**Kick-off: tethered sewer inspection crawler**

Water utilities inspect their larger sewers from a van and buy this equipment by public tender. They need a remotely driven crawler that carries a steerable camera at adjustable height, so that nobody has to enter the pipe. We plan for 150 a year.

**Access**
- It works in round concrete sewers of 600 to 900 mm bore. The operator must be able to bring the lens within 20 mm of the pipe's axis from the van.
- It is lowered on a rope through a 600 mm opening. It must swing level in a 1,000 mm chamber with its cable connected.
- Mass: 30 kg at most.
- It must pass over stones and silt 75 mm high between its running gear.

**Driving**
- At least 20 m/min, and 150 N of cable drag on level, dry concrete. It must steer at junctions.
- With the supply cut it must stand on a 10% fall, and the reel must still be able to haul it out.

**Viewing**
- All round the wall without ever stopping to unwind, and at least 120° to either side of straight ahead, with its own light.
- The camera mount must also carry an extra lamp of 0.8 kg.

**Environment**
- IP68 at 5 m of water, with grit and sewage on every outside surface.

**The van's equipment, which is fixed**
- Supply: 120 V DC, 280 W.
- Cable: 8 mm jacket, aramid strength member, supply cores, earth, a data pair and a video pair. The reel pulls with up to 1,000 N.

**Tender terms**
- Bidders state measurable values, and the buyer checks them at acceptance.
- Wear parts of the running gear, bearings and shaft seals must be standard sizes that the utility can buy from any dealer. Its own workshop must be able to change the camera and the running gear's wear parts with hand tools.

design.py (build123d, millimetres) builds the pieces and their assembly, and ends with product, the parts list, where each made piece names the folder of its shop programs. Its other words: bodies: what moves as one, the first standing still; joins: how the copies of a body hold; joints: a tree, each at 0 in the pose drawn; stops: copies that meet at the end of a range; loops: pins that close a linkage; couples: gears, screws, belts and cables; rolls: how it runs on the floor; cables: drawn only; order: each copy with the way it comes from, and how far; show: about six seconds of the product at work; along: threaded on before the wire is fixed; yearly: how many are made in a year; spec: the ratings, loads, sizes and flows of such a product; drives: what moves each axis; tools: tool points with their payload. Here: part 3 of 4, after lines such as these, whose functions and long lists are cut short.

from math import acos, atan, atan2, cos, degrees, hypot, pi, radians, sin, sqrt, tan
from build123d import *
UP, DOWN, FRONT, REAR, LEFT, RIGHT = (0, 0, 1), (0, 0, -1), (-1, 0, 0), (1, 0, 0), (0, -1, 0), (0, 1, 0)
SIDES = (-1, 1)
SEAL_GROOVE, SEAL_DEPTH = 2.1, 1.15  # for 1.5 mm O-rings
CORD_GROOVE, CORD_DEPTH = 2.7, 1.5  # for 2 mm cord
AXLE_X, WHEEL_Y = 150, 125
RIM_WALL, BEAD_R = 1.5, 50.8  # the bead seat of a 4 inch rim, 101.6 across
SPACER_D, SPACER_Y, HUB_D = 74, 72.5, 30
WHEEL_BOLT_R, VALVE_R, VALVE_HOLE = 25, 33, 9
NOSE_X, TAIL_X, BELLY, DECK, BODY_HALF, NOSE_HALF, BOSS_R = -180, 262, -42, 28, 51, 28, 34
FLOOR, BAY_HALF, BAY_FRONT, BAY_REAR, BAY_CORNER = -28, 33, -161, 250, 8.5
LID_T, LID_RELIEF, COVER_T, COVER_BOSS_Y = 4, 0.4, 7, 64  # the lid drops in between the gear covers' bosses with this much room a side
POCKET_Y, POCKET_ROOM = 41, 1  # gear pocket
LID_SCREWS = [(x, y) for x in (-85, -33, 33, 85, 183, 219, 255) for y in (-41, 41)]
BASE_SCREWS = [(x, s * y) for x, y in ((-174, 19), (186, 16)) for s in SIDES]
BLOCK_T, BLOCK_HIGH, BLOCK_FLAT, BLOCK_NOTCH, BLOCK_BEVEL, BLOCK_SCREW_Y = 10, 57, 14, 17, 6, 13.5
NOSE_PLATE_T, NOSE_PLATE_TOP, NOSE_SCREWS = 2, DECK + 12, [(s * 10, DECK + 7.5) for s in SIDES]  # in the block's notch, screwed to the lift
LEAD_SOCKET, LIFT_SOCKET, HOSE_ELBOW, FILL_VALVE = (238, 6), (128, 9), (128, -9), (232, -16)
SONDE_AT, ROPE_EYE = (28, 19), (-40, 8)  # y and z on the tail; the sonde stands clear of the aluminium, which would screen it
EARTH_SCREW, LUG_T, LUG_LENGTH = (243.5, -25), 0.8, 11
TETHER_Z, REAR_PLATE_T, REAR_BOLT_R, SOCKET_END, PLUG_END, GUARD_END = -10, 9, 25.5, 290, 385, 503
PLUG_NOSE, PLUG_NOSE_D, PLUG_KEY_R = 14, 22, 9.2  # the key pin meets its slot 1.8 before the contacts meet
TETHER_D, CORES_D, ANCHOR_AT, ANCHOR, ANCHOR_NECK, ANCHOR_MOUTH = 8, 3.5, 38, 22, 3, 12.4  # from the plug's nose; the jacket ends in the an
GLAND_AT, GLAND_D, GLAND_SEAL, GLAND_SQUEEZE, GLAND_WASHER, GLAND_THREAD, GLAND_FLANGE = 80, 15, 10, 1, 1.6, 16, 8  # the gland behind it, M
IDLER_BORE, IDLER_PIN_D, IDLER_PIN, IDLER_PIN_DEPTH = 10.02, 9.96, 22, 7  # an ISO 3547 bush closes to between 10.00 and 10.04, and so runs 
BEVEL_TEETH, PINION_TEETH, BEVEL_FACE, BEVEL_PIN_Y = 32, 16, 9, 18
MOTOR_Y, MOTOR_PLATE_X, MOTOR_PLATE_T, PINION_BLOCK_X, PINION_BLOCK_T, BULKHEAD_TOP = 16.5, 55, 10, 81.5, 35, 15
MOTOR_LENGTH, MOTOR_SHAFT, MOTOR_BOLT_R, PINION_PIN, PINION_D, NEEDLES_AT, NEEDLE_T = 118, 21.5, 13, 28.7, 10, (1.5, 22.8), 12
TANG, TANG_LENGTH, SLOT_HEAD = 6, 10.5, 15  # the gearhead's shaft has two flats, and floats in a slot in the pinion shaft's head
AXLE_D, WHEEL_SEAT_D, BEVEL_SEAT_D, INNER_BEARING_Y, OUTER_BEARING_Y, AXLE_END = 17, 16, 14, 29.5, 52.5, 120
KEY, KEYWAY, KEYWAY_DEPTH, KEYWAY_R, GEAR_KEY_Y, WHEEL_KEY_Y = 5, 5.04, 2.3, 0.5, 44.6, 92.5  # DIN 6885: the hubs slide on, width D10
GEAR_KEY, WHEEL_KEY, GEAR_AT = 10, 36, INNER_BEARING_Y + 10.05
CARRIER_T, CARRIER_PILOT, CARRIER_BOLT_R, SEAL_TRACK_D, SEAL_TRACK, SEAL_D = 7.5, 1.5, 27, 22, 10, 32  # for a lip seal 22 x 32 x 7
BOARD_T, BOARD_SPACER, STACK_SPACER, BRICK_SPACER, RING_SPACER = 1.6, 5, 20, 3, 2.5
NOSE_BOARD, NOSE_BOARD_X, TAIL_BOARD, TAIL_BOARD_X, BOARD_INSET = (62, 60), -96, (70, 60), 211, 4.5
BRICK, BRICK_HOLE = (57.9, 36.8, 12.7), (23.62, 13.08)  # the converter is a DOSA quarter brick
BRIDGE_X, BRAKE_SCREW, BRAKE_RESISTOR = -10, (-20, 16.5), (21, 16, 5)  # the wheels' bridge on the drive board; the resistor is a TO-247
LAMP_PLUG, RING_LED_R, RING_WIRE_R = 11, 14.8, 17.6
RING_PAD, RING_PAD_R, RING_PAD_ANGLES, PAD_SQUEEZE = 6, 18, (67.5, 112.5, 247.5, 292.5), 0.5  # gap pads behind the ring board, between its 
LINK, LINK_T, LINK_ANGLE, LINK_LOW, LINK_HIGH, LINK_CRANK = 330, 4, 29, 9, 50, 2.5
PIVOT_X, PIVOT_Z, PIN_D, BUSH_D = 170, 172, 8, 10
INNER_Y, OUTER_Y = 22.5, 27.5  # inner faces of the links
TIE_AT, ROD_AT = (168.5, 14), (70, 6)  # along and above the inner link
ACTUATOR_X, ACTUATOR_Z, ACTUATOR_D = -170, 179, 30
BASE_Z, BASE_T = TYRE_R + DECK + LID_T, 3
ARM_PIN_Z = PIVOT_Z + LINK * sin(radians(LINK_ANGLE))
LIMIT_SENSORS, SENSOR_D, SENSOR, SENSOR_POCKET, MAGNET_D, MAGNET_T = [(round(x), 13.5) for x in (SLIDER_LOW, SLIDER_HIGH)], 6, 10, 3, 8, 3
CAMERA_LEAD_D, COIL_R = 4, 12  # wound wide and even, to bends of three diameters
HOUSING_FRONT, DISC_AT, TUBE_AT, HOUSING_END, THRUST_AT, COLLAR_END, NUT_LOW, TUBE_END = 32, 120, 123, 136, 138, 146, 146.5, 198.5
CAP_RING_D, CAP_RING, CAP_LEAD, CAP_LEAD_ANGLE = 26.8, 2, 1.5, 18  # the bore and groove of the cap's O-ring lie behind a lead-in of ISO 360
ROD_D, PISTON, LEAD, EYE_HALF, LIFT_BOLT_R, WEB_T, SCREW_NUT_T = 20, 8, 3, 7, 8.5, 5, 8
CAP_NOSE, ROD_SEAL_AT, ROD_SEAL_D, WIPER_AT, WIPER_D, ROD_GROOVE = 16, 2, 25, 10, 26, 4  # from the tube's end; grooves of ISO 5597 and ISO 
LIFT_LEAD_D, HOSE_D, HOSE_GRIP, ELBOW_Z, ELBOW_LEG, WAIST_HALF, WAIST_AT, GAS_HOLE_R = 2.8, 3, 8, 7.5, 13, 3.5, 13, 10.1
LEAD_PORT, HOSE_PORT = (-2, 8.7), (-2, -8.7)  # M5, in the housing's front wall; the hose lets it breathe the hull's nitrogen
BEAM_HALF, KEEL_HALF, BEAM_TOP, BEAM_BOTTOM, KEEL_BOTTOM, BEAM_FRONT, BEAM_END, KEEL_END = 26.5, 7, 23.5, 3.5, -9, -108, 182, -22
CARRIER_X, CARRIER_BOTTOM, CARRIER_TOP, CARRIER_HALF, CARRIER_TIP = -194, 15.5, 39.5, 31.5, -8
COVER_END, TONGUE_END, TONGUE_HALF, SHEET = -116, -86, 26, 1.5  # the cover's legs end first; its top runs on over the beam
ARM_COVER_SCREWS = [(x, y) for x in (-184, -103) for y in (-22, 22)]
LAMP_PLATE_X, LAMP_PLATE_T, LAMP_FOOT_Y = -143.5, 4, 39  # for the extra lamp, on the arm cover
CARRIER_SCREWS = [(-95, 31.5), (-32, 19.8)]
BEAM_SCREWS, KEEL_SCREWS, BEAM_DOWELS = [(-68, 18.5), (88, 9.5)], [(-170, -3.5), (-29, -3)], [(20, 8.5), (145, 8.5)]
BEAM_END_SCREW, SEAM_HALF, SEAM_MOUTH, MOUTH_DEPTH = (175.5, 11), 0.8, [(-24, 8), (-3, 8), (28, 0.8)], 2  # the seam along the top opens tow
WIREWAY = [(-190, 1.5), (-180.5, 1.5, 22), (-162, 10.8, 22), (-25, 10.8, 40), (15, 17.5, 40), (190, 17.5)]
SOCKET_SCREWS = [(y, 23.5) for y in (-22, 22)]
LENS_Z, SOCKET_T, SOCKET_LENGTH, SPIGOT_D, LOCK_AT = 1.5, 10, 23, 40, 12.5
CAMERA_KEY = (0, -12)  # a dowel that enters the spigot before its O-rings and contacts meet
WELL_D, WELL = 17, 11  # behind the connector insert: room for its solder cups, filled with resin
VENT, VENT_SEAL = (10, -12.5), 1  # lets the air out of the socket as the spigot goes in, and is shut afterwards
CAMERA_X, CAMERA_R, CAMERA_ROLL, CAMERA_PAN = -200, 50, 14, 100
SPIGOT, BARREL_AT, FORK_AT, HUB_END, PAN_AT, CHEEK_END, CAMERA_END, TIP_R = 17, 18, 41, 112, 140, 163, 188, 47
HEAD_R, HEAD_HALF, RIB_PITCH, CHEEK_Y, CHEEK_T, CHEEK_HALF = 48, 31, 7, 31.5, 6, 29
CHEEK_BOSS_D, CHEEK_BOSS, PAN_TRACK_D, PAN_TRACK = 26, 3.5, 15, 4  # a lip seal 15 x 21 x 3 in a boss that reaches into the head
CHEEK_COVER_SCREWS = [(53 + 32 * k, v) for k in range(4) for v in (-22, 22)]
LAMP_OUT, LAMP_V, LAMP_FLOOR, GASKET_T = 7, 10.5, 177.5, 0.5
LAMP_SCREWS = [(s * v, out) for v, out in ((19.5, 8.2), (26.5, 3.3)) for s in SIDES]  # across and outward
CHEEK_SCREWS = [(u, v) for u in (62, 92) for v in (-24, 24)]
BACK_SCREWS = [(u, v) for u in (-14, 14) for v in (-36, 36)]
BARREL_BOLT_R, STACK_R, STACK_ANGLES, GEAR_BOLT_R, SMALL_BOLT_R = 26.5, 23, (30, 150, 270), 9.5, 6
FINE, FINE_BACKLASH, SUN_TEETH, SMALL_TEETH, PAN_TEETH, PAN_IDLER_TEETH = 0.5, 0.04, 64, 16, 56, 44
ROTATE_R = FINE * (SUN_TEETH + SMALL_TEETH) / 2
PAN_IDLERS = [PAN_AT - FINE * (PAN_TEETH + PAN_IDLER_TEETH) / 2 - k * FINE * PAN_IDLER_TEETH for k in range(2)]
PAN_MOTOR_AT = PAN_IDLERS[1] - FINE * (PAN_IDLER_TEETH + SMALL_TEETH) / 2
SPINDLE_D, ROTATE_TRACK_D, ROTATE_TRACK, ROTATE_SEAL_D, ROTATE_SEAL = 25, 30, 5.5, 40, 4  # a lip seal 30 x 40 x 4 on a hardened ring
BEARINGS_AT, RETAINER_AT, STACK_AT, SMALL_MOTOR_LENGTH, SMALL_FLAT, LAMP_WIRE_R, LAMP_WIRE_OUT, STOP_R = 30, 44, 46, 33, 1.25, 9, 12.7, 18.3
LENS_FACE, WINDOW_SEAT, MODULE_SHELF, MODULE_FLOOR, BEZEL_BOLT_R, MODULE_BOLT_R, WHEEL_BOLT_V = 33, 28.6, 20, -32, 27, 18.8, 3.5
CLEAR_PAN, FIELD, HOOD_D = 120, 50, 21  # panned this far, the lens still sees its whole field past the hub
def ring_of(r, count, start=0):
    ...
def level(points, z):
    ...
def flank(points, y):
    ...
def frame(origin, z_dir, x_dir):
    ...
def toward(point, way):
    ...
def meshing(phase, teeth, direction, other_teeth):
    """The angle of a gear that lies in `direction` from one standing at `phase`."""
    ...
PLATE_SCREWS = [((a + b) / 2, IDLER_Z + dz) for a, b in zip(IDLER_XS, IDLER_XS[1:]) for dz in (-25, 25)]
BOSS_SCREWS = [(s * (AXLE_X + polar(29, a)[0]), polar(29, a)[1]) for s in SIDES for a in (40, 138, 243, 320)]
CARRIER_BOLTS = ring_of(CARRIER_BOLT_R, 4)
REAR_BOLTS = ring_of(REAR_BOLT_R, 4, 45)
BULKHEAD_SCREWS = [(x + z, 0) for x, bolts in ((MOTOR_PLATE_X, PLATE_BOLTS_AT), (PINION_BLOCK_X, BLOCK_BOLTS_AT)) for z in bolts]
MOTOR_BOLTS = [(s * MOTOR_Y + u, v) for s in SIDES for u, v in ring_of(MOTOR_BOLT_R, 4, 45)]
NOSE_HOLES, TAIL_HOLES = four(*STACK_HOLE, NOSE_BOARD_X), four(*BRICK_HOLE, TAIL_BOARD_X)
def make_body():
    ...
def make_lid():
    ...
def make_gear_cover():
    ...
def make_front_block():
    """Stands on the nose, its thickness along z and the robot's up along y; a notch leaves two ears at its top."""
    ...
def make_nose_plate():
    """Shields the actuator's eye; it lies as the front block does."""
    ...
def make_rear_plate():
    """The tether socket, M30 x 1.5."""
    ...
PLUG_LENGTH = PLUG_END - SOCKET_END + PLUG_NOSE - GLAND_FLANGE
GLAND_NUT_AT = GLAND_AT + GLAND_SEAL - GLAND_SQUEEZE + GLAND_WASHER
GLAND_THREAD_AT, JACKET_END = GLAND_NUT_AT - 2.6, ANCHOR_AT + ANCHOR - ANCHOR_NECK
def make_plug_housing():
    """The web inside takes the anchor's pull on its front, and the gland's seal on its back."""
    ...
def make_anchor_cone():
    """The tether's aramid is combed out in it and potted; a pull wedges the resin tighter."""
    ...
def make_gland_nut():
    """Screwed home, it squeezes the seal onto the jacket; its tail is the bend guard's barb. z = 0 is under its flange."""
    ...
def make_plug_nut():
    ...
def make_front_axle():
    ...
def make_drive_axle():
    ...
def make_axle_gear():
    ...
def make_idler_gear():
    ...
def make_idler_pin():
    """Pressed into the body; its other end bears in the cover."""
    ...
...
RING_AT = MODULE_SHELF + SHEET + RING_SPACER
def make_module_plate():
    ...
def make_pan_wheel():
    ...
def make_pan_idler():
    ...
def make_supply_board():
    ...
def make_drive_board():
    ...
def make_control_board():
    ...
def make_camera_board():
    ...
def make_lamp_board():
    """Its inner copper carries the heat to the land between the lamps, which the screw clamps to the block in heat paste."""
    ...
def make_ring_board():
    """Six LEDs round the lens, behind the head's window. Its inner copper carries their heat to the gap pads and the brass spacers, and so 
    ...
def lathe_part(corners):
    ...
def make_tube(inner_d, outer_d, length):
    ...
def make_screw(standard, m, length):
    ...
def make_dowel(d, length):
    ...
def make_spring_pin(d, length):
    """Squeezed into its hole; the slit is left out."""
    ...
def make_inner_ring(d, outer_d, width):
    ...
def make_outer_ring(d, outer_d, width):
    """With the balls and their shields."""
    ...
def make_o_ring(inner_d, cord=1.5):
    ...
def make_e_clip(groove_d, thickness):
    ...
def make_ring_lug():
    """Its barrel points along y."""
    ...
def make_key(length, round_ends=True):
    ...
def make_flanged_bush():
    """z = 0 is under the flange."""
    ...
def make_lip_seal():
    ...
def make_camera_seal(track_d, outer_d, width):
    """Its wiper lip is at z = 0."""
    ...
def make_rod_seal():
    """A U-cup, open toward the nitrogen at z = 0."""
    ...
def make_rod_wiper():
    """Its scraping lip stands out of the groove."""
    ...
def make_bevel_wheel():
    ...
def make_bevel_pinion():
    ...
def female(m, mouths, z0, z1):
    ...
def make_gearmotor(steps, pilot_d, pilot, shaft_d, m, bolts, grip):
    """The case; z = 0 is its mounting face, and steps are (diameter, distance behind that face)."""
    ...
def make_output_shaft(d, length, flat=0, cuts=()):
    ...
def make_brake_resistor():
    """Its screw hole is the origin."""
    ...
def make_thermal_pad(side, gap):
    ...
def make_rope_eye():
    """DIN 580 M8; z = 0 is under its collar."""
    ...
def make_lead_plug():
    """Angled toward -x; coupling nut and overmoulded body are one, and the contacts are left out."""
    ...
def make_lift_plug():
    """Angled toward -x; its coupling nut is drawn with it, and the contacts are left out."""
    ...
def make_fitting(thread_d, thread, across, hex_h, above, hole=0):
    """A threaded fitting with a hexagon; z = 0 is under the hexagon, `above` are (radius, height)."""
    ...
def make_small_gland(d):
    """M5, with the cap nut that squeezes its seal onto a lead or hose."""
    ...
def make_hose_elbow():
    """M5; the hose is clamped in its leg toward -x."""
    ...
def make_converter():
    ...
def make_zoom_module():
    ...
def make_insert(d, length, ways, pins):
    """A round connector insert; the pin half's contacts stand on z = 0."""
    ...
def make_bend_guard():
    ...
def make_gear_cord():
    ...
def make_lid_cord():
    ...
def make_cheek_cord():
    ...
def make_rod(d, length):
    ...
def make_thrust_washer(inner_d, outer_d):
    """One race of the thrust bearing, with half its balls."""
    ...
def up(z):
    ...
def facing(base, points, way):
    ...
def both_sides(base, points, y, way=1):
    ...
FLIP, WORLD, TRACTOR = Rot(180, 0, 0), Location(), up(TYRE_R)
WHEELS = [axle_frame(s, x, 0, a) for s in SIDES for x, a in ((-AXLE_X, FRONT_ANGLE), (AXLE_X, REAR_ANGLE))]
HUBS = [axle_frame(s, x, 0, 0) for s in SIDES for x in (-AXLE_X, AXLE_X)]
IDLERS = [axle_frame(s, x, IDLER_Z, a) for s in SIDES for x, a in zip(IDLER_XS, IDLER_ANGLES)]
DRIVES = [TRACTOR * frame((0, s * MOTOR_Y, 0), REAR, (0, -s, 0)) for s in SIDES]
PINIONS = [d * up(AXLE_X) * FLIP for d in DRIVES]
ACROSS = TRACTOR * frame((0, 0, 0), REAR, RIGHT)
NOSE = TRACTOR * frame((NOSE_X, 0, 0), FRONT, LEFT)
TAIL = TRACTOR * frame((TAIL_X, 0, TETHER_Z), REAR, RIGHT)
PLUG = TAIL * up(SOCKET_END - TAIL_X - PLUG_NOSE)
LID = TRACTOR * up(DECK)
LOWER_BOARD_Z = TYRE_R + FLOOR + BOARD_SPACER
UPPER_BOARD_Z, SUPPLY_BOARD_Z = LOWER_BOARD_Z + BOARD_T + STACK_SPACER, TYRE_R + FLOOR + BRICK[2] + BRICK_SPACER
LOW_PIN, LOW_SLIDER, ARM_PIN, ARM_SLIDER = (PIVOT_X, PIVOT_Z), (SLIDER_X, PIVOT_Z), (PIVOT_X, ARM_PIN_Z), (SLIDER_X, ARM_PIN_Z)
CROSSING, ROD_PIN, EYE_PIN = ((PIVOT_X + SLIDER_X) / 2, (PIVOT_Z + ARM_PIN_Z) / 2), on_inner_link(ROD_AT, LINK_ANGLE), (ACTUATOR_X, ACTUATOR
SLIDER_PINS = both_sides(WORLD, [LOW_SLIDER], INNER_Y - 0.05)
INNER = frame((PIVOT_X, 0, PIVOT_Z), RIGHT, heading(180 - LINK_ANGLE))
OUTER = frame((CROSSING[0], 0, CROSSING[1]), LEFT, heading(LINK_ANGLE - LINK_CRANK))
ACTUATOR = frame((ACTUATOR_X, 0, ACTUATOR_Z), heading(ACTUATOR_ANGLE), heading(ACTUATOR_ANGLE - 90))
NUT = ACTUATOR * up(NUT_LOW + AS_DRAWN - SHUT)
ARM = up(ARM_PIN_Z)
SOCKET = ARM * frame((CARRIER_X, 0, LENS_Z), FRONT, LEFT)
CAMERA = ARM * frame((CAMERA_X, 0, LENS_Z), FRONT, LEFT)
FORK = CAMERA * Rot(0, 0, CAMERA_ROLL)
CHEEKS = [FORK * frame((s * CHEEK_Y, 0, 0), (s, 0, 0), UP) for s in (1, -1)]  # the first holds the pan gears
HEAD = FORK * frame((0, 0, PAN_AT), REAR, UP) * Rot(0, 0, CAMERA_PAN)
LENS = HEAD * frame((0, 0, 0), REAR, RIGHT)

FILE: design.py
ROTATE_MOTOR = FORK * frame((0, ROTATE_R, STACK_AT + BOARD_SPACER + 2), DOWN, REAR)
PAN_MOTOR = CHEEKS[0] * Pos(PAN_MOTOR_AT, 0, 0) * Rot(0, 0, 90)
PAN_ANGLES = [meshing(CAMERA_PAN, PAN_TEETH, 180, PAN_IDLER_TEETH)]
PAN_ANGLES += [meshing(PAN_ANGLES[0], PAN_IDLER_TEETH, 180, PAN_IDLER_TEETH)]
PAN_ANGLES += [meshing(PAN_ANGLES[1], PAN_IDLER_TEETH, 180, SMALL_TEETH)]
ROTATE_ANGLE = meshing(-CAMERA_ROLL, SUN_TEETH, 90, SMALL_TEETH)
CAMERA_BOARD_AT = STACK_AT + 2 * BOARD_SPACER + 2
SMALL_BOLTS = [(s * SMALL_BOLT_R, 0) for s in SIDES]
SEAL_SEAT = SEAL_DEPTH - 0.75

AT = {
    "Block screw": facing(TRACTOR, [(BAY_FRONT, s * BLOCK_SCREW_Y, 0) for s in SIDES], REAR),
    "Nose screw": facing(NOSE, level(NOSE_SCREWS, NOSE_PLATE_T), UP),
    "Gear cover": [TRACTOR * Rot(0, 0, a) * Pos(0, -BODY_HALF, 0) for a in (0, 180)],
    "Gear cord": [TRACTOR * Pos(0, s * (BODY_HALF - CORD_DEPTH + 1), 0) for s in SIDES],
    "Cover screw": both_sides(TRACTOR, PLATE_SCREWS + BOSS_SCREWS, BODY_HALF + COVER_T),
    "Lid screw": facing(LID, level(LID_SCREWS, LID_T), UP),
    "Limit sensor": facing(LID, level(LIMIT_SENSORS, SENSOR_POCKET - SENSOR), UP),
    "Earth screw": facing(TRACTOR, level([EARTH_SCREW], FLOOR + LUG_T), UP),
    "Rear screw": facing(TAIL, level(REAR_BOLTS, REAR_PLATE_T), UP),
    "Bulkhead screw": facing(TRACTOR, level(BULKHEAD_SCREWS, BULKHEAD_TOP), UP),
    "Drive motor": [d * up(MOTOR_PLATE_X) for d in DRIVES],
    "Drive motor shaft": [d * up(MOTOR_PLATE_X) for d in DRIVES],
    "Motor screw": facing(ACROSS, level(MOTOR_BOLTS, MOTOR_PLATE_X + MOTOR_PLATE_T - 3.2), UP),
    "Pinion shaft": [d * up(PINION_BLOCK_X) for d in DRIVES],
    "Pinion bearing": [d * up(PINION_BLOCK_X + z) for d in DRIVES for z in NEEDLES_AT],
    "Pinion washer": [d * up(PINION_BLOCK_X + PINION_BLOCK_T) for d in DRIVES],
    "Bevel pinion": PINIONS,
    "Pinion pin": [p * toward((-9, 0, PINION_PIN), REAR) for p in PINIONS],
    "Bevel wheel": [w * up(MOTOR_Y) * FLIP for w in WHEELS[1::2]],
    "Bevel pin": [w * toward((-12, 0, BEVEL_PIN_Y), REAR) for w in WHEELS[1::2]],
    "Front axle": WHEELS[0::2],
    "Drive axle": WHEELS[1::2],
    "Axle gear": [w * up(GEAR_AT) for w in WHEELS],
    "Gear key": [w * frame((AXLE_D / 2 - 3, 0, GEAR_KEY_Y), REAR, UP) for w in WHEELS],
    "Wheel key": [w * frame((WHEEL_SEAT_D / 2 - 3, 0, WHEEL_KEY_Y), REAR, UP) for w in WHEELS],
    "Inner bearing": [h * up(INNER_BEARING_Y) for h in HUBS],
    "Outer bearing": [h * up(OUTER_BEARING_Y) for h in HUBS],
    "Idler pin": [i * up(POCKET_Y - IDLER_PIN_DEPTH) for i in IDLERS],
    "Idler bush": [i * up(POCKET_Y + 1) for i in IDLERS],
    "Idler gear": [i * up(POCKET_Y + 0.2) for i in IDLERS],
    "Seal carrier": [h * up(COVER_BOSS_Y) for h in HUBS],
    "Carrier O-ring": [h * up(COVER_BOSS_Y + SEAL_SEAT) for h in HUBS],
    "Lip seal": [h * up(COVER_BOSS_Y) for h in HUBS],
    "Seal sleeve": [w * up(SPACER_Y - SEAL_TRACK) for w in WHEELS],
    "Seal screw": [p for h in HUBS for p in facing(h, level(CARRIER_BOLTS, COVER_BOSS_Y + CARRIER_T - 4.4), UP)],
    "Wheel spacer": [w * up(SPACER_Y) for w in WHEELS],
    "Axle washer": [w * up(SPACER_Y + SPACER_WEB) for w in WHEELS],
    "Axle bolt": [w * up(SPACER_Y + SPACER_WEB + 4) for w in WHEELS],
    "Rim half": [w * up(WHEEL_Y) * turn * up(RIM_WALL) for w in WHEELS for turn in (FLIP, WORLD)],
    "Tyre": [h * up(WHEEL_Y) for h in HUBS],
    "Inner tube": [w * up(WHEEL_Y) for w in WHEELS],
    "Valve stem": [w * up(WHEEL_Y) for w in WHEELS],
    "Valve cap": [w * Pos(VALVE_R, 0, WHEEL_Y + 15) for w in WHEELS],
    "Wheel bolt": [p for w in WHEELS for p in facing(w, level(WHEEL_BOLTS, WHEEL_Y + RIM_WALL), UP)],
    "Board spacer": facing(TRACTOR, level(NOSE_HOLES, FLOOR), UP),
    "Converter spacer": facing(TRACTOR, level(TAIL_HOLES, FLOOR + BRICK[2]), UP),
    "Resistor screw": facing(TRACTOR, level([BRAKE_SCREW], FLOOR + BRAKE_RESISTOR[2]), UP),
    "Stack spacer": facing(WORLD, level(NOSE_HOLES, LOWER_BOARD_Z + BOARD_T), UP),
    "Stack screw": facing(WORLD, level(NOSE_HOLES, UPPER_BOARD_Z + BOARD_T), UP),
    "Board screw": facing(WORLD, level(TAIL_HOLES, SUPPLY_BOARD_Z + BOARD_T), UP),
    "Base screw": facing(WORLD, level(BASE_SCREWS[:2], BASE_Z + BASE_T), UP),
    "Base rear screw": facing(WORLD, level(BASE_SCREWS[2:], BASE_Z + BASE_T), UP),
    "Inner link": [INNER * up(z) for z in (-INNER_Y - LINK_T, INNER_Y)],
    "Outer link": [OUTER * up(z) for z in (OUTER_Y, -OUTER_Y - LINK_T)],
    "Link pin": facing(WORLD, flank([LOW_PIN, ROD_PIN, ARM_SLIDER], 0), RIGHT),
    "Pin sleeve": both_sides(WORLD, [ROD_PIN, ARM_SLIDER], EYE_HALF + 1),
    "Headed pin": both_sides(WORLD, [CROSSING], OUTER_Y + LINK_T, -1) + SLIDER_PINS[:1],

    "Bush": [p for pin, y, way in ((LOW_PIN, INNER_Y - 1, 1), (EYE_PIN, EYE_HALF - 1, 1), (ROD_PIN, EYE_HALF, 1), (ARM_SLIDER, EYE_HALF, 1), (CROSSING, OUTER_Y, -1),
                                   (LOW_SLIDER, INNER_Y + LINK_T, 1), (ARM_PIN, BEAM_HALF, 1)) for p in both_sides(WORLD, [pin], y, way)],
    "Pin clip": [frame((x, s * (y + 0.07), z), (0, s, 0), DOWN) for (x, z), y in ((LOW_PIN, INNER_Y + LINK_T), (EYE_PIN, 13), (ROD_PIN, INNER_Y + LINK_T), (ARM_SLIDER, INNER_Y + LINK_T),
                                                                             (CROSSING, INNER_Y - 0.9), (LOW_SLIDER, OUTER_Y + LINK_T), (ARM_PIN, OUTER_Y + LINK_T)) for s in SIDES],
    "Lift motor screw": facing(ACTUATOR, level(LIFT_BOLTS, TUBE_AT), UP),
    "Actuator O-ring": [ACTUATOR * up(z) for z in (HOUSING_END - 1.2, CAP_THREAD_END + CAP_RING / 2)],
    "Beam dowel": facing(ARM, flank(BEAM_DOWELS, -6), RIGHT),
    "Beam screw": facing(ARM, flank(BEAM_SCREWS, 4.5 - BEAM_HALF), LEFT),
    "Beam end screw": facing(ARM, flank([BEAM_END_SCREW], 3.5 - BEAM_HALF), LEFT),
    "Keel screw": facing(ARM, flank(KEEL_SCREWS, -KEEL_HALF), LEFT),
    "Carrier screw": both_sides(ARM, CARRIER_SCREWS, CARRIER_HALF),
    "Arm cover screw": facing(ARM, level(ARM_COVER_SCREWS, CARRIER_TOP + LAMP_PLATE_T), UP),
    "Socket screw": facing(ARM, [(CARRIER_X - SOCKET_T + 4.5, y, z) for y, z in SOCKET_SCREWS], FRONT),
    "Vent screw": facing(SOCKET, level([VENT], -VENT_SEAL), DOWN),
    "Lock screw": [CAMERA * toward((s * 25, 0, LOCK_AT), (s, 0, 0)) for s in SIDES],
    "Spigot O-ring": [CAMERA * up(z) for z in (2.68, 6.28)],
    "Barrel screw": facing(CAMERA, level(BARREL_BOLTS, BARREL_AT), DOWN),
    "Fork bearing": [CAMERA * up(BEARINGS_AT + z) for z in (0, 7)],
    "Gear screw": facing(CAMERA, level(GEAR_BOLTS, BEARINGS_AT + 20.5), UP),
    "Camera spacer": [p for z in (STACK_AT, CAMERA_BOARD_AT - BOARD_SPACER) for p in facing(FORK, level(STACK_BOLTS, z), UP)],
    "Camera stack screw": facing(FORK, level(STACK_BOLTS, CAMERA_BOARD_AT + BOARD_T), UP),
    "Plate dowel": facing(FORK, level(PLATE_DOWELS, RETAINER_AT - 4.5), UP),
    "Rotate motor screw": facing(ROTATE_MOTOR, level(SMALL_BOLTS, 2), UP),
    "Pan motor screw": facing(PAN_MOTOR, level(SMALL_BOLTS, CHEEK_T), UP),
    "Camera pinion": [FORK * Pos(0, ROTATE_R, STACK_AT + 0.5) * Rot(0, 0, ROTATE_ANGLE), CHEEKS[0] * Pos(PAN_MOTOR_AT, 0, CHEEK_T + 0.5) * Rot(0, 0, PAN_ANGLES[2])],
    "Back screw": facing(FORK, level(BACK_SCREWS, FORK_AT - 4), DOWN),
    "Cheek": CHEEKS,
    "Hub O-ring": [c * Pos(PAN_MOTOR_AT, 0, -SEAL_SEAT) for c in CHEEKS],
    "Pan seal": [c * Pos(PAN_AT, 0, 0.1 - CHEEK_BOSS) for c in CHEEKS],
    "Trunnion ring": [HEAD * turn * up(CHEEK_Y - PAN_TRACK) for turn in (WORLD, FLIP)],
    "Head bearing": [c * Pos(PAN_AT, 0, 0) for c in CHEEKS],
    "Lamp grommet": [c * Pos(*LAMP_WIRE_HOLE, 0) for c in CHEEKS],
    "Cover grommet": [c * toward((CHEEK_END, 0, LAMP_WIRE_OUT), FRONT) for c in CHEEKS],
    "Cheek screw": [p for c in CHEEKS for p in facing(c, level(CHEEK_SCREWS, CHEEK_T), UP)],
    "Pan idler pin": [CHEEKS[0] * Pos(u, 0, CHEEK_T - 3.5) for u in PAN_IDLERS],
    "Pan idler": [CHEEKS[0] * Pos(u, 0, CHEEK_T + 0.1) * Rot(0, 0, a) for u, a in zip(PAN_IDLERS, PAN_ANGLES)],
    "Cheek cord": [c * up(CHEEK_T - SEAL_SEAT) for c in CHEEKS],
    "Cheek cover": CHEEKS,
    "Cheek cover screw": [p for c in CHEEKS for p in facing(c, level(CHEEK_COVER_SCREWS, COVER_SCREW_SEAT), UP)],
    "Lamp gasket": [c * frame((CHEEK_END - 0.05, 0, 0), REAR, RIGHT) for c in CHEEKS],
    "Lamp block": CHEEKS,
    "Lamp board": [c * lamp_plane(LAMP_FLOOR - BOARD_T).location for c in CHEEKS],
    "Lamp board screw": [c * toward((LAMP_FLOOR - BOARD_T, 0, LAMP_OUT), FRONT) for c in CHEEKS],
    "Lamp window": [c * toward((CAMERA_END - 3, s * LAMP_V, LAMP_OUT), REAR) for c in CHEEKS for s in SIDES],
    "Light guide": [c * toward((CAMERA_END - 3, s * LAMP_V, LAMP_OUT), FRONT) for c in CHEEKS for s in SIDES],
    "Lamp screw": [c * toward((CHEEK_END + 15.5, v, out), REAR) for c in CHEEKS for v, out in LAMP_SCREWS],
    "Bezel screw": facing(LENS, level(BEZEL_BOLTS, LENS_FACE + 4), UP),
    "Module screw": facing(LENS, level(MODULE_SCREWS, MODULE_SHELF + SHEET), UP),
    "Ring spacer": facing(LENS, level(MODULE_BOLTS, RING_AT - RING_SPACER), UP),
    "Ring thermal pad": [LENS * Rot(0, 0, a) * Pos(RING_PAD_R, 0, RING_AT - RING_SPACER) for a in RING_PAD_ANGLES],
    "Module plate screw": facing(LENS, level(MODULE_BOLTS, RING_AT + BOARD_T), UP),
    "Pan wheel screw": facing(HEAD, [(0, s * WHEEL_BOLT_V, TRUNNION_END + 2.5) for s in SIDES], UP),
}
BEARINGS = {"Inner bearing": ("6003", 17, 35, 10), "Outer bearing": ("6003", 17, 35, 10), "Fork bearing": ("6805", 25, 37, 7), "Head bearing": ("6801", 12, 21, 5)}
C3_BEARINGS = ["Outer bearing", "Fork bearing", "Head bearing"]  # pressed on both rings, and so of clearance group 3 to ISO 5753
AT.update({f"{name} race": AT[name] for name in BEARINGS})
SCREWS = {
    "Block screw": ("ISO4762", 4, 25), "Cover screw": ("ISO4762", 4, 16), "Lid screw": ("ISO7380", 4, 10), "Rear screw": ("ISO4762", 5, 16), "Bulkhead screw": ("ISO4762", 5, 50),
    "Earth screw": ("ISO4762", 4, 6), "Resistor screw": ("ISO4762", 3, 12), "Nose screw": ("ISO7380", 3, 8), "Beam end screw": ("ISO4762", 3, 30), "Vent screw": ("ISO4762", 4, 6),
    "Motor screw": ("ISO4762", 3, 12), "Seal screw": ("ISO4762", 4, 12), "Axle bolt": ("ISO4762", 8, 16), "Wheel bolt": ("ISO7380", 6, 16),
    "Stack screw": ("ISO4762", 3, 35), "Board screw": ("ISO4762", 3, 25), "Base screw": ("ISO4762", 6, 16), "Base rear screw": ("ISO4762", 6, 12), "Lift motor screw": ("ISO10642", 2, 6),
    "Beam screw": ("ISO4762", 4, 30), "Keel screw": ("ISO10642", 3, 12), "Carrier screw": ("ISO10642", 3, 12), "Arm cover screw": ("ISO7380", 3, 10), "Socket screw": ("ISO4762", 4, 12),
    "Lock screw": ("ISO4026", 5, 8), "Barrel screw": ("ISO10642", 3, 6), "Gear screw": ("ISO10642", 2.5, 12), "Camera stack screw": ("ISO4762", 3, 20), "Rotate motor screw": ("ISO10642", 2, 6),
    "Pan motor screw": ("ISO10642", 2, 10), "Back screw": ("ISO4762", 3, 10), "Cheek screw": ("ISO10642", 3, 12), "Cheek cover screw": ("ISO4762", 2.5, 8), "Lamp board screw": ("ISO4762", 3, 6),
    "Lamp screw": ("ISO4762", 2, 20), "Bezel screw": ("ISO10642", 2.5, 8), "Module screw": ("ISO4762", 2, 6), "Module plate screw": ("ISO4762", 2.5, 10), "Pan wheel screw": ("ISO10642", 2, 6),
}
DOWELS = {"Plug key": (2.5, 10), "Camera key": (4, 14), "Plate dowel": (3, 14), "Beam dowel": (4, 12), "Pan idler pin": (3, 8), "Stop pin": (3, 8)}
WET_DOWELS = ["Stop pin"]  # outside the seals, and so stainless
O_RINGS = {"Block O-ring": 35.5, "Rear O-ring": 28.5, "Plug O-ring": 19.5, "Carrier O-ring": 39.5, "Actuator O-ring": 24, "Spigot O-ring": 35, "Back O-ring": 54.5,
           "Hub O-ring": 22.5, "Window O-ring": 46}


def placed(name, piece=None):
    """All copies of a piece; standard parts are made from their tables."""
    if name in SCREWS:
        piece = make_screw(*SCREWS[name])
    elif name in DOWELS:
        piece = make_dowel(*DOWELS[name])
    elif name in O_RINGS:
        piece = make_o_ring(O_RINGS[name])
    elif name in BEARINGS:
        piece = make_outer_ring(*BEARINGS[name][1:])
    elif name.removesuffix(" race") in BEARINGS:
        piece = make_inner_ring(*BEARINGS[name.removesuffix(" race")][1:])
    return [place * piece for place in AT[name]]


def make_drive_motor():
    return make_gearmotor([(32, 52), (30, MOTOR_LENGTH - 8), (26, MOTOR_LENGTH)], 16, 2, 8, 3, ring_of(MOTOR_BOLT_R, 4, 45), 6.5)


LIFT_MOTOR_LENGTH = 72


def make_lift_motor():
    return make_gearmotor([(22, 38), (21.6, LIFT_MOTOR_LENGTH), (14, LIFT_MOTOR_LENGTH + 6)], 10, 2, 6, 2, LIFT_BOLTS, 4)


def make_camera_motor():
    return make_gearmotor([(16, 13), (15.5, SMALL_MOTOR_LENGTH)], 6, 1.5, 3, 2, SMALL_BOLTS, 4.8)


if __name__ == "__main__":
    assembly = Compound(children=[
        TRACTOR * make_body(),  # Body-1
        NOSE * make_front_block(),  # Front block-1
        NOSE * up(SEAL_SEAT) * make_o_ring(O_RINGS["Block O-ring"]),  # Block O-ring-1
        TRACTOR * toward((TAIL_X, *SONDE_AT), REAR) * make_fitting(8, 8, 13, 5, [(6, 5), (7.5, 6), (7.5, 56, -1)]),  # Transmitter-1
        TRACTOR * frame((TAIL_X, *ROPE_EYE), REAR, RIGHT) * make_rope_eye(),  # Rope eye-1
        *placed("Block screw"),  # Block screw
        NOSE * make_nose_plate(),  # Nose plate-1
        *placed("Nose screw"),  # Nose screw
        *placed("Gear cover", make_gear_cover()),  # Gear cover
        *placed("Gear cord", make_gear_cord()),  # Gear cord
        *placed("Cover screw"),  # Cover screw
        LID * make_lid(),  # Lid-1
        LID * up(1 - CORD_DEPTH) * make_lid_cord(),  # Lid cord-1
        *placed("Lid screw"),  # Lid screw
        LID * Pos(*LEAD_SOCKET, LID_T) * make_fitting(12, 8, 15, 3, [(6, 12.5)]),  # Lead socket-1
        LID * Pos(*LEAD_SOCKET, LID_T + 3.5) * make_lead_plug(),  # Lead plug-1
        LID * Pos(*FILL_VALVE, LID_T) * make_fitting(8, 6, 12, 3, [(4, 4), (5, 4), (5, 12, -1), (3, 12)]),  # Fill valve-1
        LID * Pos(*LIFT_SOCKET, LID_T) * make_fitting(8, 6, 10, 2, [(4, 8.5)]),  # Lift socket-1
        LID * Pos(*LIFT_SOCKET, LID_T + 2.5) * make_lift_plug(),  # Lift plug-1
        LID * Pos(*HOSE_ELBOW, LID_T) * make_hose_elbow(),  # Hose elbow-1
        *placed("Limit sensor", make_rod(SENSOR_D - 0.1, SENSOR)),  # Limit sensor
        TAIL * make_rear_plate(),  # Rear plate-1
        PLUG * Pos(0, PLUG_KEY_R, -4.2) * make_dowel(*DOWELS["Plug key"]),  # Plug key-1
        TAIL * up(SEAL_SEAT) * make_o_ring(O_RINGS["Rear O-ring"]),  # Rear O-ring-1
        *placed("Rear screw"),  # Rear screw
        TRACTOR * Pos(*EARTH_SCREW, FLOOR) * make_ring_lug(),  # Earth lug-1
        *placed("Earth screw"),  # Earth screw
        PLUG * up(-0.2) * make_insert(13.95, 14, 7, True),  # Socket insert-1
        PLUG * FLIP * Rot(0, 0, 180) * make_insert(13.95, 14, 7, False),  # Plug insert-1
        PLUG * make_plug_housing(),  # Plug housing-1
        PLUG * up(ANCHOR_AT) * make_anchor_cone(),  # Anchor cone-1
        PLUG * lathe_part([(CORES_D / 2, ANCHOR_AT), (ANCHOR_MOUTH / 2, ANCHOR_AT), (TETHER_D / 2 + 0.1, JACKET_END), (CORES_D / 2, JACKET_END)]),  # Anchor potting-1
        PLUG * up(GLAND_AT) * make_tube(TETHER_D, GLAND_D, GLAND_SEAL),  # Gland seal-1
        PLUG * up(GLAND_NUT_AT - GLAND_WASHER) * make_tube(8.4, GLAND_D - 0.2, GLAND_WASHER),  # Gland washer-1
        PLUG * up(PLUG_LENGTH) * make_gland_nut(),  # Gland nut-1
        PLUG * up(9.58) * make_o_ring(O_RINGS["Plug O-ring"]),  # Plug O-ring-1
        PLUG * up(PLUG_NOSE - 15) * make_plug_nut(),  # Plug nut-1
        TAIL * up(PLUG_END - TAIL_X) * make_bend_guard(),  # Bend guard-1
        ACROSS * up(MOTOR_PLATE_X) * make_motor_plate(),  # Motor plate-1
        ACROSS * up(PINION_BLOCK_X) * make_pinion_block(),  # Pinion block-1
        *placed("Bulkhead screw"),  # Bulkhead screw
        *placed("Drive motor", make_drive_motor()),  # Drive motor
        *placed("Drive motor shaft", make_output_shaft(8, MOTOR_SHAFT, TANG / 2, [(way, MOTOR_SHAFT - TANG_LENGTH) for way in (0, 180)])),  # Drive motor shaft
        *placed("Motor screw"),  # Motor screw
        *placed("Pinion shaft", make_pinion_shaft()),  # Pinion shaft
        *placed("Pinion bearing", make_tube(PINION_D + 0.04, 14, NEEDLE_T)),  # Pinion bearing
        *placed("Pinion washer", make_tube(PINION_D + 0.15, 18, 1)),  # Pinion washer
        *placed("Bevel pinion", make_bevel_pinion()),  # Bevel pinion
        *placed("Pinion pin", make_spring_pin(4, 18)),  # Pinion pin
        *placed("Bevel wheel", make_bevel_wheel()),  # Bevel wheel
        *placed("Bevel pin", make_spring_pin(5, 24)),  # Bevel pin
        *placed("Front axle", make_front_axle()),  # Front axle
        *placed("Drive axle", make_drive_axle()),  # Drive axle
        *placed("Axle gear", make_axle_gear()),  # Axle gear
        *placed("Gear key", make_key(GEAR_KEY, False)),  # Gear key
        *placed("Wheel key", make_key(WHEEL_KEY)),  # Wheel key
        *placed("Inner bearing"),  # Inner bearing
        *placed("Inner bearing race"),  # Inner bearing race
        *placed("Outer bearing"),  # Outer bearing
        *placed("Outer bearing race"),  # Outer bearing race
        *placed("Idler pin", make_idler_pin()),  # Idler pin
        *placed("Idler bush", make_tube(IDLER_BORE, 12.02, 8)),  # Idler bush
        *placed("Idler gear", make_idler_gear()),  # Idler gear
        *placed("Seal carrier", make_seal_carrier()),  # Seal carrier
        *placed("Carrier O-ring"),  # Carrier O-ring
        *placed("Lip seal", make_lip_seal()),  # Lip seal
        *placed("Seal sleeve", make_seal_sleeve()),  # Seal sleeve
        *placed("Seal screw"),  # Seal screw
        *placed("Wheel spacer", make_wheel_spacer()),  # Wheel spacer
        *placed("Axle washer", make_tube(8.4, 23, 4)),  # Axle washer
        *placed("Axle bolt"),  # Axle bolt
        *placed("Rim half", make_rim_half()),  # Rim half
        *placed("Tyre", make_tyre()),  # Tyre
        *placed("Inner tube", make_inner_tube()),  # Inner tube
        *placed("Valve stem", make_valve_stem()),  # Valve stem
        *placed("Valve cap", lathe_part([(3.85, 0), (4.8, 0), (4.8, 10, 1.5), (0, 10), (0, 7), (3.85, 7)])),  # Valve cap
        *placed("Wheel bolt"),  # Wheel bolt
        TRACTOR * Pos(TAIL_BOARD_X, 0, FLOOR) * make_converter(),  # Power converter-1
        Pos(TAIL_BOARD_X, 0, SUPPLY_BOARD_Z) * make_supply_board(),  # Supply board-1
        Pos(NOSE_BOARD_X, 0, LOWER_BOARD_Z) * make_drive_board(),  # Drive board-1
        Pos(NOSE_BOARD_X, 0, UPPER_BOARD_Z) * make_control_board(),  # Control board-1
        *placed("Board spacer", make_tube(3.2, 6, BOARD_SPACER)),  # Board spacer
        *placed("Converter spacer", make_tube(3.2, 6, BRICK_SPACER)),  # Converter spacer
        TRACTOR * Pos(NOSE_BOARD_X + BRIDGE_X, 0, FLOOR) * make_thermal_pad(20, BOARD_SPACER),  # Thermal pad-1
        TRACTOR * Pos(*BRAKE_SCREW, FLOOR) * make_brake_resistor(),  # Brake resistor-1
        *placed("Resistor screw"),  # Resistor screw
        *placed("Stack spacer", make_tube(3.2, 6, STACK_SPACER)),  # Stack spacer
        *placed("Stack screw"),  # Stack screw
        *placed("Board screw"),  # Board screw
        up(BASE_Z) * make_lift_base(),  # Lift base-1
        *placed("Base screw"),  # Base screw
        *placed("Base rear screw"),  # Base rear screw
        *placed("Inner link", make_inner_link()),  # Inner link
        *placed("Outer link", make_outer_link()),  # Outer link
        INNER * Pos(*TIE_AT, 0) * make_cross_tie(),  # Cross tie-1
        *placed("Link pin", make_link_pin()),  # Link pin
        toward((PIVOT_X, 0, ARM_PIN_Z), RIGHT) * make_arm_pin(),  # Arm pin-1
        toward((ACTUATOR_X, 0, ACTUATOR_Z), RIGHT) * make_actuator_pin(),  # Actuator pin-1
        *placed("Headed pin", make_headed_pin()),  # Headed pin
        SLIDER_PINS[1] * make_magnet_pin(),  # Magnet pin-1
        SLIDER_PINS[1] * up(-MAGNET_HEAD) * make_rod(MAGNET_D, MAGNET_T),  # Limit magnet-1
        *placed("Pin sleeve", make_pin_sleeve()),  # Pin sleeve
        *placed("Bush", make_flanged_bush()),  # Bush
        *placed("Pin clip", make_e_clip(6, 0.7)),  # Pin clip
        ACTUATOR * make_motor_housing(),  # Motor housing-1
        ACTUATOR * Pos(*LEAD_PORT, HOUSING_FRONT) * FLIP * make_small_gland(LIFT_LEAD_D),  # Motor gland-1
        ACTUATOR * Pos(*HOSE_PORT, HOUSING_FRONT) * FLIP * make_small_gland(HOSE_D),  # Hose union-1
        ACTUATOR * up(DISC_AT) * make_lift_motor(),  # Lift motor-1
        ACTUATOR * up(DISC_AT) * make_output_shaft(6, 9, 1.5, [(90, 3.5), (270, 3.5)]),  # Lift motor shaft-1
        ACTUATOR * up(DISC_AT) * make_motor_disc(),  # Motor disc-1
        *placed("Lift motor screw"),  # Lift motor screw
        ACTUATOR * make_guide_tube(),  # Guide tube-1
        ACTUATOR * up(THRUST_AT) * make_thrust_washer(10.2, 18),  # Thrust bearing-1
        ACTUATOR * up(THRUST_AT + 5.5) * FLIP * make_thrust_washer(10, 17.8),  # Thrust bearing race-1
        ACTUATOR * up(THRUST_AT) * make_lead_screw(),  # Lead screw-1
        ACTUATOR * up(THRUST_AT - WEB_T - 0.1 - SCREW_NUT_T) * make_screw_nut(),  # Screw nut-1
        NUT * make_lift_nut(),  # Lift nut-1
        NUT * up(PISTON) * make_push_rod(),  # Push rod-1
        ACTUATOR * up(CAP_AT) * make_gland_cap(),  # Gland cap-1
        *placed("Actuator O-ring"),  # Actuator O-ring
        ACTUATOR * up(TUBE_END + ROD_SEAL_AT + 0.4) * make_rod_seal(),  # Rod seal-1
        ACTUATOR * up(TUBE_END + WIPER_AT + 0.2) * make_rod_wiper(),  # Rod wiper-1
        ARM * make_left_beam(),  # Left beam-1
        ARM * make_right_beam(),  # Right beam-1
        *placed("Beam dowel"),  # Beam dowel
        *placed("Beam screw"),  # Beam screw
        *placed("Beam end screw"),  # Beam end screw
        *placed("Keel screw"),  # Keel screw
        ARM * toward((BEAM_END, 0, WIREWAY[-1][1]), REAR) * lathe_part([(CAMERA_LEAD_D / 2, -10), (3.2, -10), (3.2, 0), (5, 0), (4, 2), (CAMERA_LEAD_D / 2, 2)]),  # Lead grommet-1
        ARM * make_carrier(),  # Carrier-1
        *placed("Carrier screw"),  # Carrier screw
        ARM * up(CARRIER_TOP - SHEET) * make_arm_cover(),  # Arm cover-1
        ARM * up(CARRIER_TOP) * make_lamp_plate(),  # Lamp plate-1
        *placed("Arm cover screw"),  # Arm cover screw
        SOCKET * make_camera_socket(),  # Camera socket-1
        *placed("Socket screw"),  # Socket screw
        CAMERA * up(-0.3) * make_insert(12.45, 5.7, 6, False),  # Arm insert-1
        SOCKET * up(-WELL) * make_tube(CAMERA_LEAD_D, 12.45, WELL),  # Insert potting-1
        SOCKET * Pos(*CAMERA_KEY, 1.3) * make_dowel(*DOWELS["Camera key"]),  # Camera key-1
        *placed("Lock screw"),  # Lock screw
        SOCKET * Pos(*VENT, -VENT_SEAL) * make_tube(4.05, 7, VENT_SEAL),  # Vent seal-1
        *placed("Vent screw"),  # Vent screw
        CAMERA * FLIP * Rot(0, 0, 180) * make_insert(12.45, 8, 6, True),  # Camera insert-1
        CAMERA * make_spindle(),  # Spindle-1
        *placed("Spigot O-ring"),  # Spigot O-ring
        CAMERA * up(BARREL_AT) * make_barrel(),  # Barrel-1
        *placed("Barrel screw"),  # Barrel screw
        CAMERA * up(BEARINGS_AT - 6.1) * make_rod(12.45, 20),  # Slip ring-1
        FORK * up(BEARINGS_AT + 13.9) * make_rod(4.9, 9.1),  # Slip ring rotor-1
        CAMERA * up(BEARINGS_AT + 14) * make_rotate_gear(),  # Rotate gear-1
        *placed("Gear screw"),  # Gear screw
        *placed("Fork bearing"),  # Fork bearing
        *placed("Fork bearing race"),  # Fork bearing race
        FORK * make_back_plate(),  # Back plate-1
        FORK * up(RETAINER_AT) * make_bearing_retainer(),  # Bearing retainer-1
        CAMERA * up(BEARINGS_AT - ROTATE_TRACK) * make_spindle_ring(),  # Spindle ring-1
        FORK * up(BEARINGS_AT - 5) * make_camera_seal(ROTATE_TRACK_D, ROTATE_SEAL_D, ROTATE_SEAL),  # Rotate seal-1
        FORK * up(FORK_AT + 2.28) * make_o_ring(O_RINGS["Back O-ring"]),  # Back O-ring-1
        *placed("Back screw"),  # Back screw
        *placed("Camera spacer", make_tube(3.2, 6, BOARD_SPACER)),  # Camera spacer
        FORK * up(STACK_AT + BOARD_SPACER) * make_rotate_plate(),  # Rotate plate-1
        *placed("Plate dowel"),  # Plate dowel
        FORK * up(STACK_AT + BOARD_SPACER) * lathe_part([(2.35, 0), (4.1, 0), (4.1, 2), (5, 2), (5, 3), (2.35, 3)]),  # Rotor grommet-1
        ROTATE_MOTOR * make_camera_motor(),  # Rotate motor-1
        ROTATE_MOTOR * Rot(0, 0, -ROTATE_ANGLE) * make_output_shaft(3, 6.5, SMALL_FLAT, [(0, 2.5)]),  # Rotate motor shaft-1
        *placed("Rotate motor screw"),  # Rotate motor screw
        *placed("Camera pinion", make_camera_pinion()),  # Camera pinion
        FORK * up(CAMERA_BOARD_AT) * make_camera_board(),  # Camera board-1
        *placed("Camera stack screw"),  # Camera stack screw
        FORK * make_hub(),  # Hub-1
        FORK * toward((0, 9 - CAMERA_R, PAN_MOTOR_AT - 9), LEFT) * make_fitting(5, 6, 7, 4, [(2.5, 4)]),  # Camera valve-1
        *placed("Cheek", make_cheek()),  # Cheek
        *placed("Hub O-ring"),  # Hub O-ring
        *placed("Pan seal", make_camera_seal(PAN_TRACK_D, 21, 3)),  # Pan seal
        CHEEKS[1] * Pos(PAN_MOTOR_AT, 0, 0) * lathe_part([(1, 0), (3.05, 0, -0.4), (3.05, CHEEK_T), (4, CHEEK_T), (4, CHEEK_T + 1), (1, CHEEK_T + 1)]),  # Cheek grommet-1
        *placed("Lamp grommet", make_tube(1.3, 2.4, CHEEK_T)),  # Lamp grommet
        *placed("Head bearing"),  # Head bearing
        *placed("Head bearing race"),  # Head bearing race
        *placed("Cheek screw"),  # Cheek screw
        PAN_MOTOR * make_camera_motor(),  # Pan motor-1
        PAN_MOTOR * Rot(0, 0, PAN_ANGLES[2] - 90) * make_output_shaft(3, 10.5, SMALL_FLAT, [(0, 6.5)]),  # Pan motor shaft-1
        *placed("Pan motor screw"),  # Pan motor screw
        *placed("Pan idler pin"),  # Pan idler pin

        *placed("Pan idler", make_pan_idler()),  # Pan idler
        *placed("Cheek cord", make_cheek_cord()),  # Cheek cord
        *placed("Cheek cover", make_cheek_cover()),  # Cheek cover
        *placed("Cover grommet", make_tube(1.3, 2.4, 11)),  # Cover grommet
        *placed("Cheek cover screw"),  # Cheek cover screw
        *placed("Lamp gasket", make_lamp_gasket()),  # Lamp gasket
        *placed("Lamp block", make_lamp_block()),  # Lamp block
        *placed("Lamp board", make_lamp_board()),  # Lamp board
        *placed("Lamp board screw"),  # Lamp board screw
        *placed("Lamp window", make_rod(11.9, 3)),  # Lamp window
        *placed("Light guide", make_rod(8.9, 5.7)),  # Light guide
        *placed("Lamp screw"),  # Lamp screw
        HEAD * make_head(),  # Head-1
        *placed("Trunnion ring", make_trunnion_ring()),  # Trunnion ring
        HEAD * Pos(-STOP_R, 0, HEAD_HALF - 6) * make_dowel(*DOWELS["Stop pin"]),  # Stop pin-1
        HEAD * up(TRUNNION_END - 1) * make_pan_wheel(),  # Pan wheel-1
        *placed("Pan wheel screw"),  # Pan wheel screw
        LENS * up(MODULE_SHELF) * make_module_plate(),  # Module plate-1
        LENS * Pos(0, -RING_WIRE_R, MODULE_SHELF) * lathe_part([(1.8, 0), (2.3, 0), (2.3, SHEET), (3, SHEET), (3, SHEET + 0.6), (1.8, SHEET + 0.6)]),  # Plate grommet-1
        LENS * up(MODULE_SHELF) * make_zoom_module(),  # Zoom module-1
        *placed("Module screw"),  # Module screw
        *placed("Ring spacer", make_tube(2.7, 5, RING_SPACER)),  # Ring spacer
        *placed("Ring thermal pad", make_thermal_pad(RING_PAD, RING_SPACER)),  # Ring thermal pad
        LENS * up(RING_AT) * make_ring_board(),  # Ring board-1
        LENS * up(MODULE_SHELF + 7.5) * make_tube(HOOD_D, 24, 1.5),  # Lens hood-1
        *placed("Module plate screw"),  # Module plate screw
        LENS * up(WINDOW_SEAT) * make_rod(46, 4),  # Window-1
        LENS * up(WINDOW_SEAT + 3.95) * make_tube(40.5, 46, GASKET_T),  # Window gasket-1
        LENS * up(LENS_FACE - 1.3) * make_o_ring(O_RINGS["Window O-ring"]),  # Window O-ring-1
        LENS * up(LENS_FACE) * make_bezel(),  # Bezel-1
        *placed("Bezel screw"),  # Bezel screw
    ])


# ---------------------------------------------------------------- the product

def one(name, *numbers):
    return [f"{name}-{k}" for k in numbers or (1,)]


def every(*names):
    return [f"{name}-{k + 1}" for name in names for k in range(len(AT[name]) if name in AT else 1)]


def share(k, parts, *names):
    """The k-th of equal shares of the copies of each piece: those of one wheel, side or cheek."""
    return [copy for name in names for size in [len(AT[name]) // parts] for copy in every(name)[k * size:(k + 1) * size]]


def spot(place, point=(0, 0, 0)):
    return [round(v, 4) for v in (place * Pos(*point)).position]


def way_of(place, way=UP):
    return [round(b - a, 6) for a, b in zip(place.position, (place * Pos(*way)).position)]


def made(name, material, finish, **more):
    return name, {"folder": name.lower().replace(" ", "_"), "material": material, "finish": finish, **more}


def bought(name, what, material, finish, grams, **more):
    return name, {"bought": what, "material": material, "finish": finish, "grams": grams, **more}


def thread(male, d, pitch, z0, z1, at=(0, 0)):
    return {"male": male, "d": d, "pitch": pitch, "from": [*at, z0], "to": [*at, z1]}


ALU, STAINLESS, SHEET_STEEL, GEAR_STEEL, BRASS, BRONZE = "aluminium 6061-T6", "stainless steel 303", "stainless steel 304", "case-hardening steel 16MnCr5", "brass C360", "phosphor bronze"
SILVER, WHITE, BRIGHT, RUBBER = "aluminium", "#e6e8e3 paint", "stainless steel", "black rubber"
DRIVE_MOTOR = "DC motor 48 V 73 W 10700 rpm with 32 mm high-torque planetary gearhead 150:1 (12 N m, 14 peak, 10000 rpm in), shaft with two flats, and encoder"
LIFT_MOTOR = "DC motor 48 V 15 W 10600 rpm with 22 mm planetary gearhead 285:1 (3.4 N m) and encoder"
CAMERA_MOTOR = "DC motor 12 V 1.5 W 6000 rpm with 16 mm gearhead 250:1, slip clutch and magnetic encoder"
TYRE = "pneumatic tyre 3.00-4 with inner tube"
THRUST, SLIP_RING = "thrust ball bearing F10-18M, 10 x 18 x 5.5", "capsule slip ring 12.5 mm, 8 ways, 2 A"

PIECES = dict([
    *[made(name, ALU, SILVER) for name in ("Body", "Lid", "Gear cover", "Front block", "Motor plate", "Pinion block", "Wheel spacer", "Lift base", "Motor disc", "Spindle", "Back plate", "Bezel")],
    *[made(name, ALU, "#d9dde0 aluminium") for name in ("Left beam", "Right beam", "Carrier", "Lamp plate", "Camera socket")],
    *[made(name, ALU, WHITE) for name in ("Barrel", "Hub", "Cheek", "Cheek cover", "Lamp block", "Head")],
    *[made(name, STAINLESS, BRIGHT) for name in ("Front axle", "Drive axle", "Seal carrier", "Anchor cone", "Cross tie", "Arm pin", "Actuator pin", "Headed pin", "Magnet pin", "Pin sleeve")],
    *[made(name, SHEET_STEEL, BRIGHT) for name in ("Inner link", "Outer link", "Arm cover")],
    *[made(name, GEAR_STEEL, "steel") for name in ("Axle gear", "Idler gear", "Idler pin", "Pinion shaft")],
    *[made(name, BRASS, "brass") for name in ("Rotate gear", "Camera pinion", "Pan wheel", "Pan idler")],
    *[made(name, "aluminium 5052-H32", SILVER) for name in ("Nose plate", "Rotate plate", "Module plate", "Bearing retainer")],
    *[made(name, "FR4", "green") for name in ("Supply board", "Drive board", "Control board", "Camera board", "Lamp board", "Ring board")],
    *[made(name, "stainless steel 420", BRIGHT) for name in ("Link pin", "Seal sleeve", "Spindle ring", "Trunnion ring")],
    made("Rim half", "steel DC01", "zinc steel"),
    made("Lamp gasket", "rubber NBR", "#d8dad5 rubber"),
    made("Rear plate", STAINLESS, BRIGHT, threads=[thread(True, 30, 1.5, REAR_PLATE_T + 3, SOCKET_END - TAIL_X)]),
    made("Plug nut", BRASS, "nickel", threads=[thread(False, 30, 1.5, 0, 14)]),
    made("Plug housing", STAINLESS, BRIGHT, threads=[thread(False, GLAND_THREAD, 1, PLUG_LENGTH, GLAND_THREAD_AT)]),
    made("Gland nut", BRASS, "nickel", threads=[thread(True, GLAND_THREAD, 1, GLAND_NUT_AT - PLUG_LENGTH, -2)]),
    made("Motor housing", ALU, SILVER, threads=[thread(False, 26, 1, DISC_AT + 4, HOUSING_END - 2.5)]),
    made("Guide tube", ALU, SILVER, threads=[thread(True, 26, 1, TUBE_AT + 2.5, HOUSING_END - 2.8), thread(False, 26, 1, CAP_AT, CAP_THREAD_END)]),
    made("Gland cap", BRONZE, "nickel", threads=[thread(True, 26, 1, 2, CAP_THREAD_END - CAP_AT)]),
    made("Lead screw", STAINLESS, BRIGHT, threads=[thread(True, 12, LEAD, COLLAR_END - THRUST_AT + 5, COLLAR_END - THRUST_AT + 55), thread(True, 10, 1, -WEB_T, -14)]),
    made("Screw nut", BRONZE, "bronze", threads=[thread(False, 10, 1, 0, SCREW_NUT_T)]),
    made("Lift nut", BRONZE, "bronze", threads=[thread(False, 12, LEAD, 5, 20), thread(True, 17, 1, PISTON + 2, 20)]),
    made("Push rod", STAINLESS, "chrome", threads=[thread(False, 17, 1, 0, 14)]),
    *[(name, {"bought": f"{standard} M{m}x{length}", "finish": BRIGHT}) for name, (standard, m, length) in SCREWS.items()],
    *[(name, {"bought": f"ISO2338 {d}x{length}", **({"finish": BRIGHT} if name in WET_DOWELS else {})}) for name, (d, length) in DOWELS.items()],
    *[(name, {"bought": f"ORING {d}x1.5", "material": "rubber NBR"}) for name, d in O_RINGS.items()],
    *[(name + ring, {"bought": f"BEARING {sizes[0]} C3", "material": "bearing steel 100Cr6", "finish": "steel"} if name in C3_BEARINGS else {"bought": f"BEARING {sizes[0]}"})
      for name, sizes in BEARINGS.items() for ring in ("", " race")],
    ("Pin clip", {"bought": "DIN6799 6", "finish": BRIGHT}),
    bought("Lead socket", "panel connector M12 x 1, 6 ways, keyed, 2 A, pressure-tight, with pigtail", BRASS, "nickel", 14, threads=[thread(True, 12, 1, 0, -8), thread(True, 12, 1, 12.5, 3.5)]),
    bought("Lead plug", "angled cable plug M12 x 1, 6 ways, keyed, IP68, moulded on its coiled lead", "PA6", "black plastic", 10, threads=[thread(False, 12, 1, 0, 9)]),
    bought("Fill valve", "nitrogen fill valve M8 x 1 with cap", BRASS, "brass", 10, threads=[thread(True, 8, 1, 0, -6)]),
    bought("Camera valve", "nitrogen fill valve M5 with cap", BRASS, "brass", 2, threads=[thread(True, 5, 0.8, 0, -6)]),
    bought("Lift socket", "panel connector M8 x 1, 6 ways, keyed, 1.5 A, pressure-tight, with pigtail", BRASS, "nickel", 6, threads=[thread(True, 8, 1, 0, -6), thread(True, 8, 1, 8.5, 2.5)]),
    bought("Lift plug", "angled cable plug M8 x 1, 6 ways, keyed, IP68, moulded on its lead", "PA6", "grey plastic", 4, threads=[thread(False, 8, 1, 0, 6)]),
    bought("Limit sensor", "Hall switch, omnipolar, 3 to 5 mT, open collector, 12 V, in a case 6 x 10 with three-core lead", "PBT-GF30", "black plastic", 2),
    bought("Limit magnet", "samarium-cobalt disc magnet 8 x 3, magnetised along its axis", "steel", "nickel", 1.3),
    bought("Motor gland", "cable gland M5 for 2 to 3 mm cable, IP68, 5 bar", BRASS, "nickel", 2.5, threads=[thread(True, 5, 0.8, 0, -4)]),
    bought("Hose union", "compression union M5 for 3 mm polyurethane hose, 10 bar", BRASS, "nickel", 2.5, threads=[thread(True, 5, 0.8, 0, -4)]),
    bought("Hose elbow", "swivelling compression elbow M5 for 3 mm polyurethane hose, 10 bar", BRASS, "nickel", 5, threads=[thread(True, 5, 0.8, 0, -4)]),
    bought("Transmitter", "locating sonde 512 Hz, 12 V 0.5 W, in a sealed stainless case 15 x 56 with M8 stud and lead", SHEET_STEEL, BRIGHT, 40, threads=[thread(True, 8, 1.25, 0, -8)]),
    bought("Rope eye", "eye bolt DIN 580 M8, for 140 kg", "stainless steel 316", BRIGHT, 55, threads=[thread(True, 8, 1.25, 0, -13)]),
    bought("Brake resistor", "thick-film power resistor TO-247, 18 ohms 100 W, insulated", "PBT-GF30", "black plastic", 6),
    bought("Thermal pad", "self-adhesive thermal gap pad 20 x 20 x 5.5, 5 W/mK", "silicone", "grey rubber", 7),
    bought("Ring thermal pad", "self-adhesive thermal gap pad 6 x 6 x 3, 5 W/mK", "silicone", "grey rubber", 0.3),
    bought("Power converter", "isolated DC converter, DOSA quarter brick, 66 to 160 V in, 48 V 5.2 A out, negative on/off logic, on a base plate", "PBT-GF30", "black plastic", 70),
    bought("Gear cord", "O-ring cord 2 mm, spliced", "rubber NBR", RUBBER, 3),
    bought("Lid cord", "O-ring cord 2 mm, spliced, long", "rubber NBR", RUBBER, 4),
    bought("Cheek cord", "O-ring 73 x 1.5", "rubber NBR", RUBBER, 0.5),
    bought("Socket insert", "sealed connector insert 14 mm, 6 pins and earth, keyed, 250 V 5 A", "PBT-GF30", "black plastic", 5),
    bought("Plug insert", "sealed connector insert 14 mm, 6 sockets and earth, keyed, 250 V 5 A", "PBT-GF30", "black plastic", 5),
    bought("Arm insert", "sealed connector insert 12.5 mm, 6 sockets, keyed, 2 A", "PBT-GF30", "black plastic", 2),
    bought("Camera insert", "sealed connector insert 12.5 mm, 6 pins, keyed, 2 A", "PBT-GF30", "black plastic", 2),
    bought("Earth lug", "toothed ring terminal M4 for 1 mm2", "copper", "zinc steel", 0.8),
    bought("Bend guard", "bend guard for 8 mm cable", "rubber EPDM", "#4a5055 rubber", 25),
    bought("Anchor potting", "epoxy potting resin", "resin", "black plastic", 1.7),
    bought("Gland seal", "cable gland seal 8 x 15 x 10, 60 Shore A", "rubber NBR", RUBBER, 1.6),
    bought("Gland washer", "gland thrust ring 8.4 x 14.8 x 1.6", SHEET_STEEL, BRIGHT, 1.5),
    bought("Vent seal", "self-centring bonded seal for M4, 7 x 1, stainless with NBR lip", SHEET_STEEL, BRIGHT, 0.2),
    bought("Cheek grommet", "grommet for 2 mm cable", "rubber EPDM", RUBBER, 0.2),
    bought("Lamp grommet", "silicone sleeve 1.3 x 2.4 x 6", "silicone", "white rubber", 0.1),
    bought("Cover grommet", "silicone sleeve 1.3 x 2.4 x 11", "silicone", "white rubber", 0.1),
    bought("Lead grommet", "grommet for 4 mm cable", "rubber EPDM", RUBBER, 0.3),
    bought("Rotor grommet", "soft grommet 4.7 x 8 x 2", "silicone", "white rubber", 0.1),
    bought("Plate grommet", "flanged grommet 3.6 x 4.5 x 1.5", "silicone", "white rubber", 0.1),
    bought("Insert potting", "polyurethane potting resin", "TPU", "black plastic", 1.3),
    bought("Rod seal", "U-cup rod seal 20 x 25 x 3.6", "rubber NBR", RUBBER, 0.6),
    bought("Rod wiper", "double-lip rod wiper 20 x 26 x 5.5", "rubber NBR", RUBBER, 0.9),
    bought("Drive motor", DRIVE_MOTOR, "steel", "blackened steel", 510, threads=female(3, ring_of(MOTOR_BOLT_R, 4, 45), 0, -6.5)),
    bought("Drive motor shaft", DRIVE_MOTOR, "steel", "steel", 10),
    bought("Bevel wheel", "bevel gear, module 1.5, 32 teeth, face 9, case-hardened 16MnCr5, ordered with bore 14 and pin hole", "steel", "steel", 95),
    bought("Bevel pinion", "bevel gear, module 1.5, 16 teeth, face 9, case-hardened 16MnCr5, ordered with bore 10 and pin hole", "steel", "steel", 22),
    bought("Bevel pin", "spring pin ISO 8752 5 x 24", "spring steel", "blackened steel", 2.3),
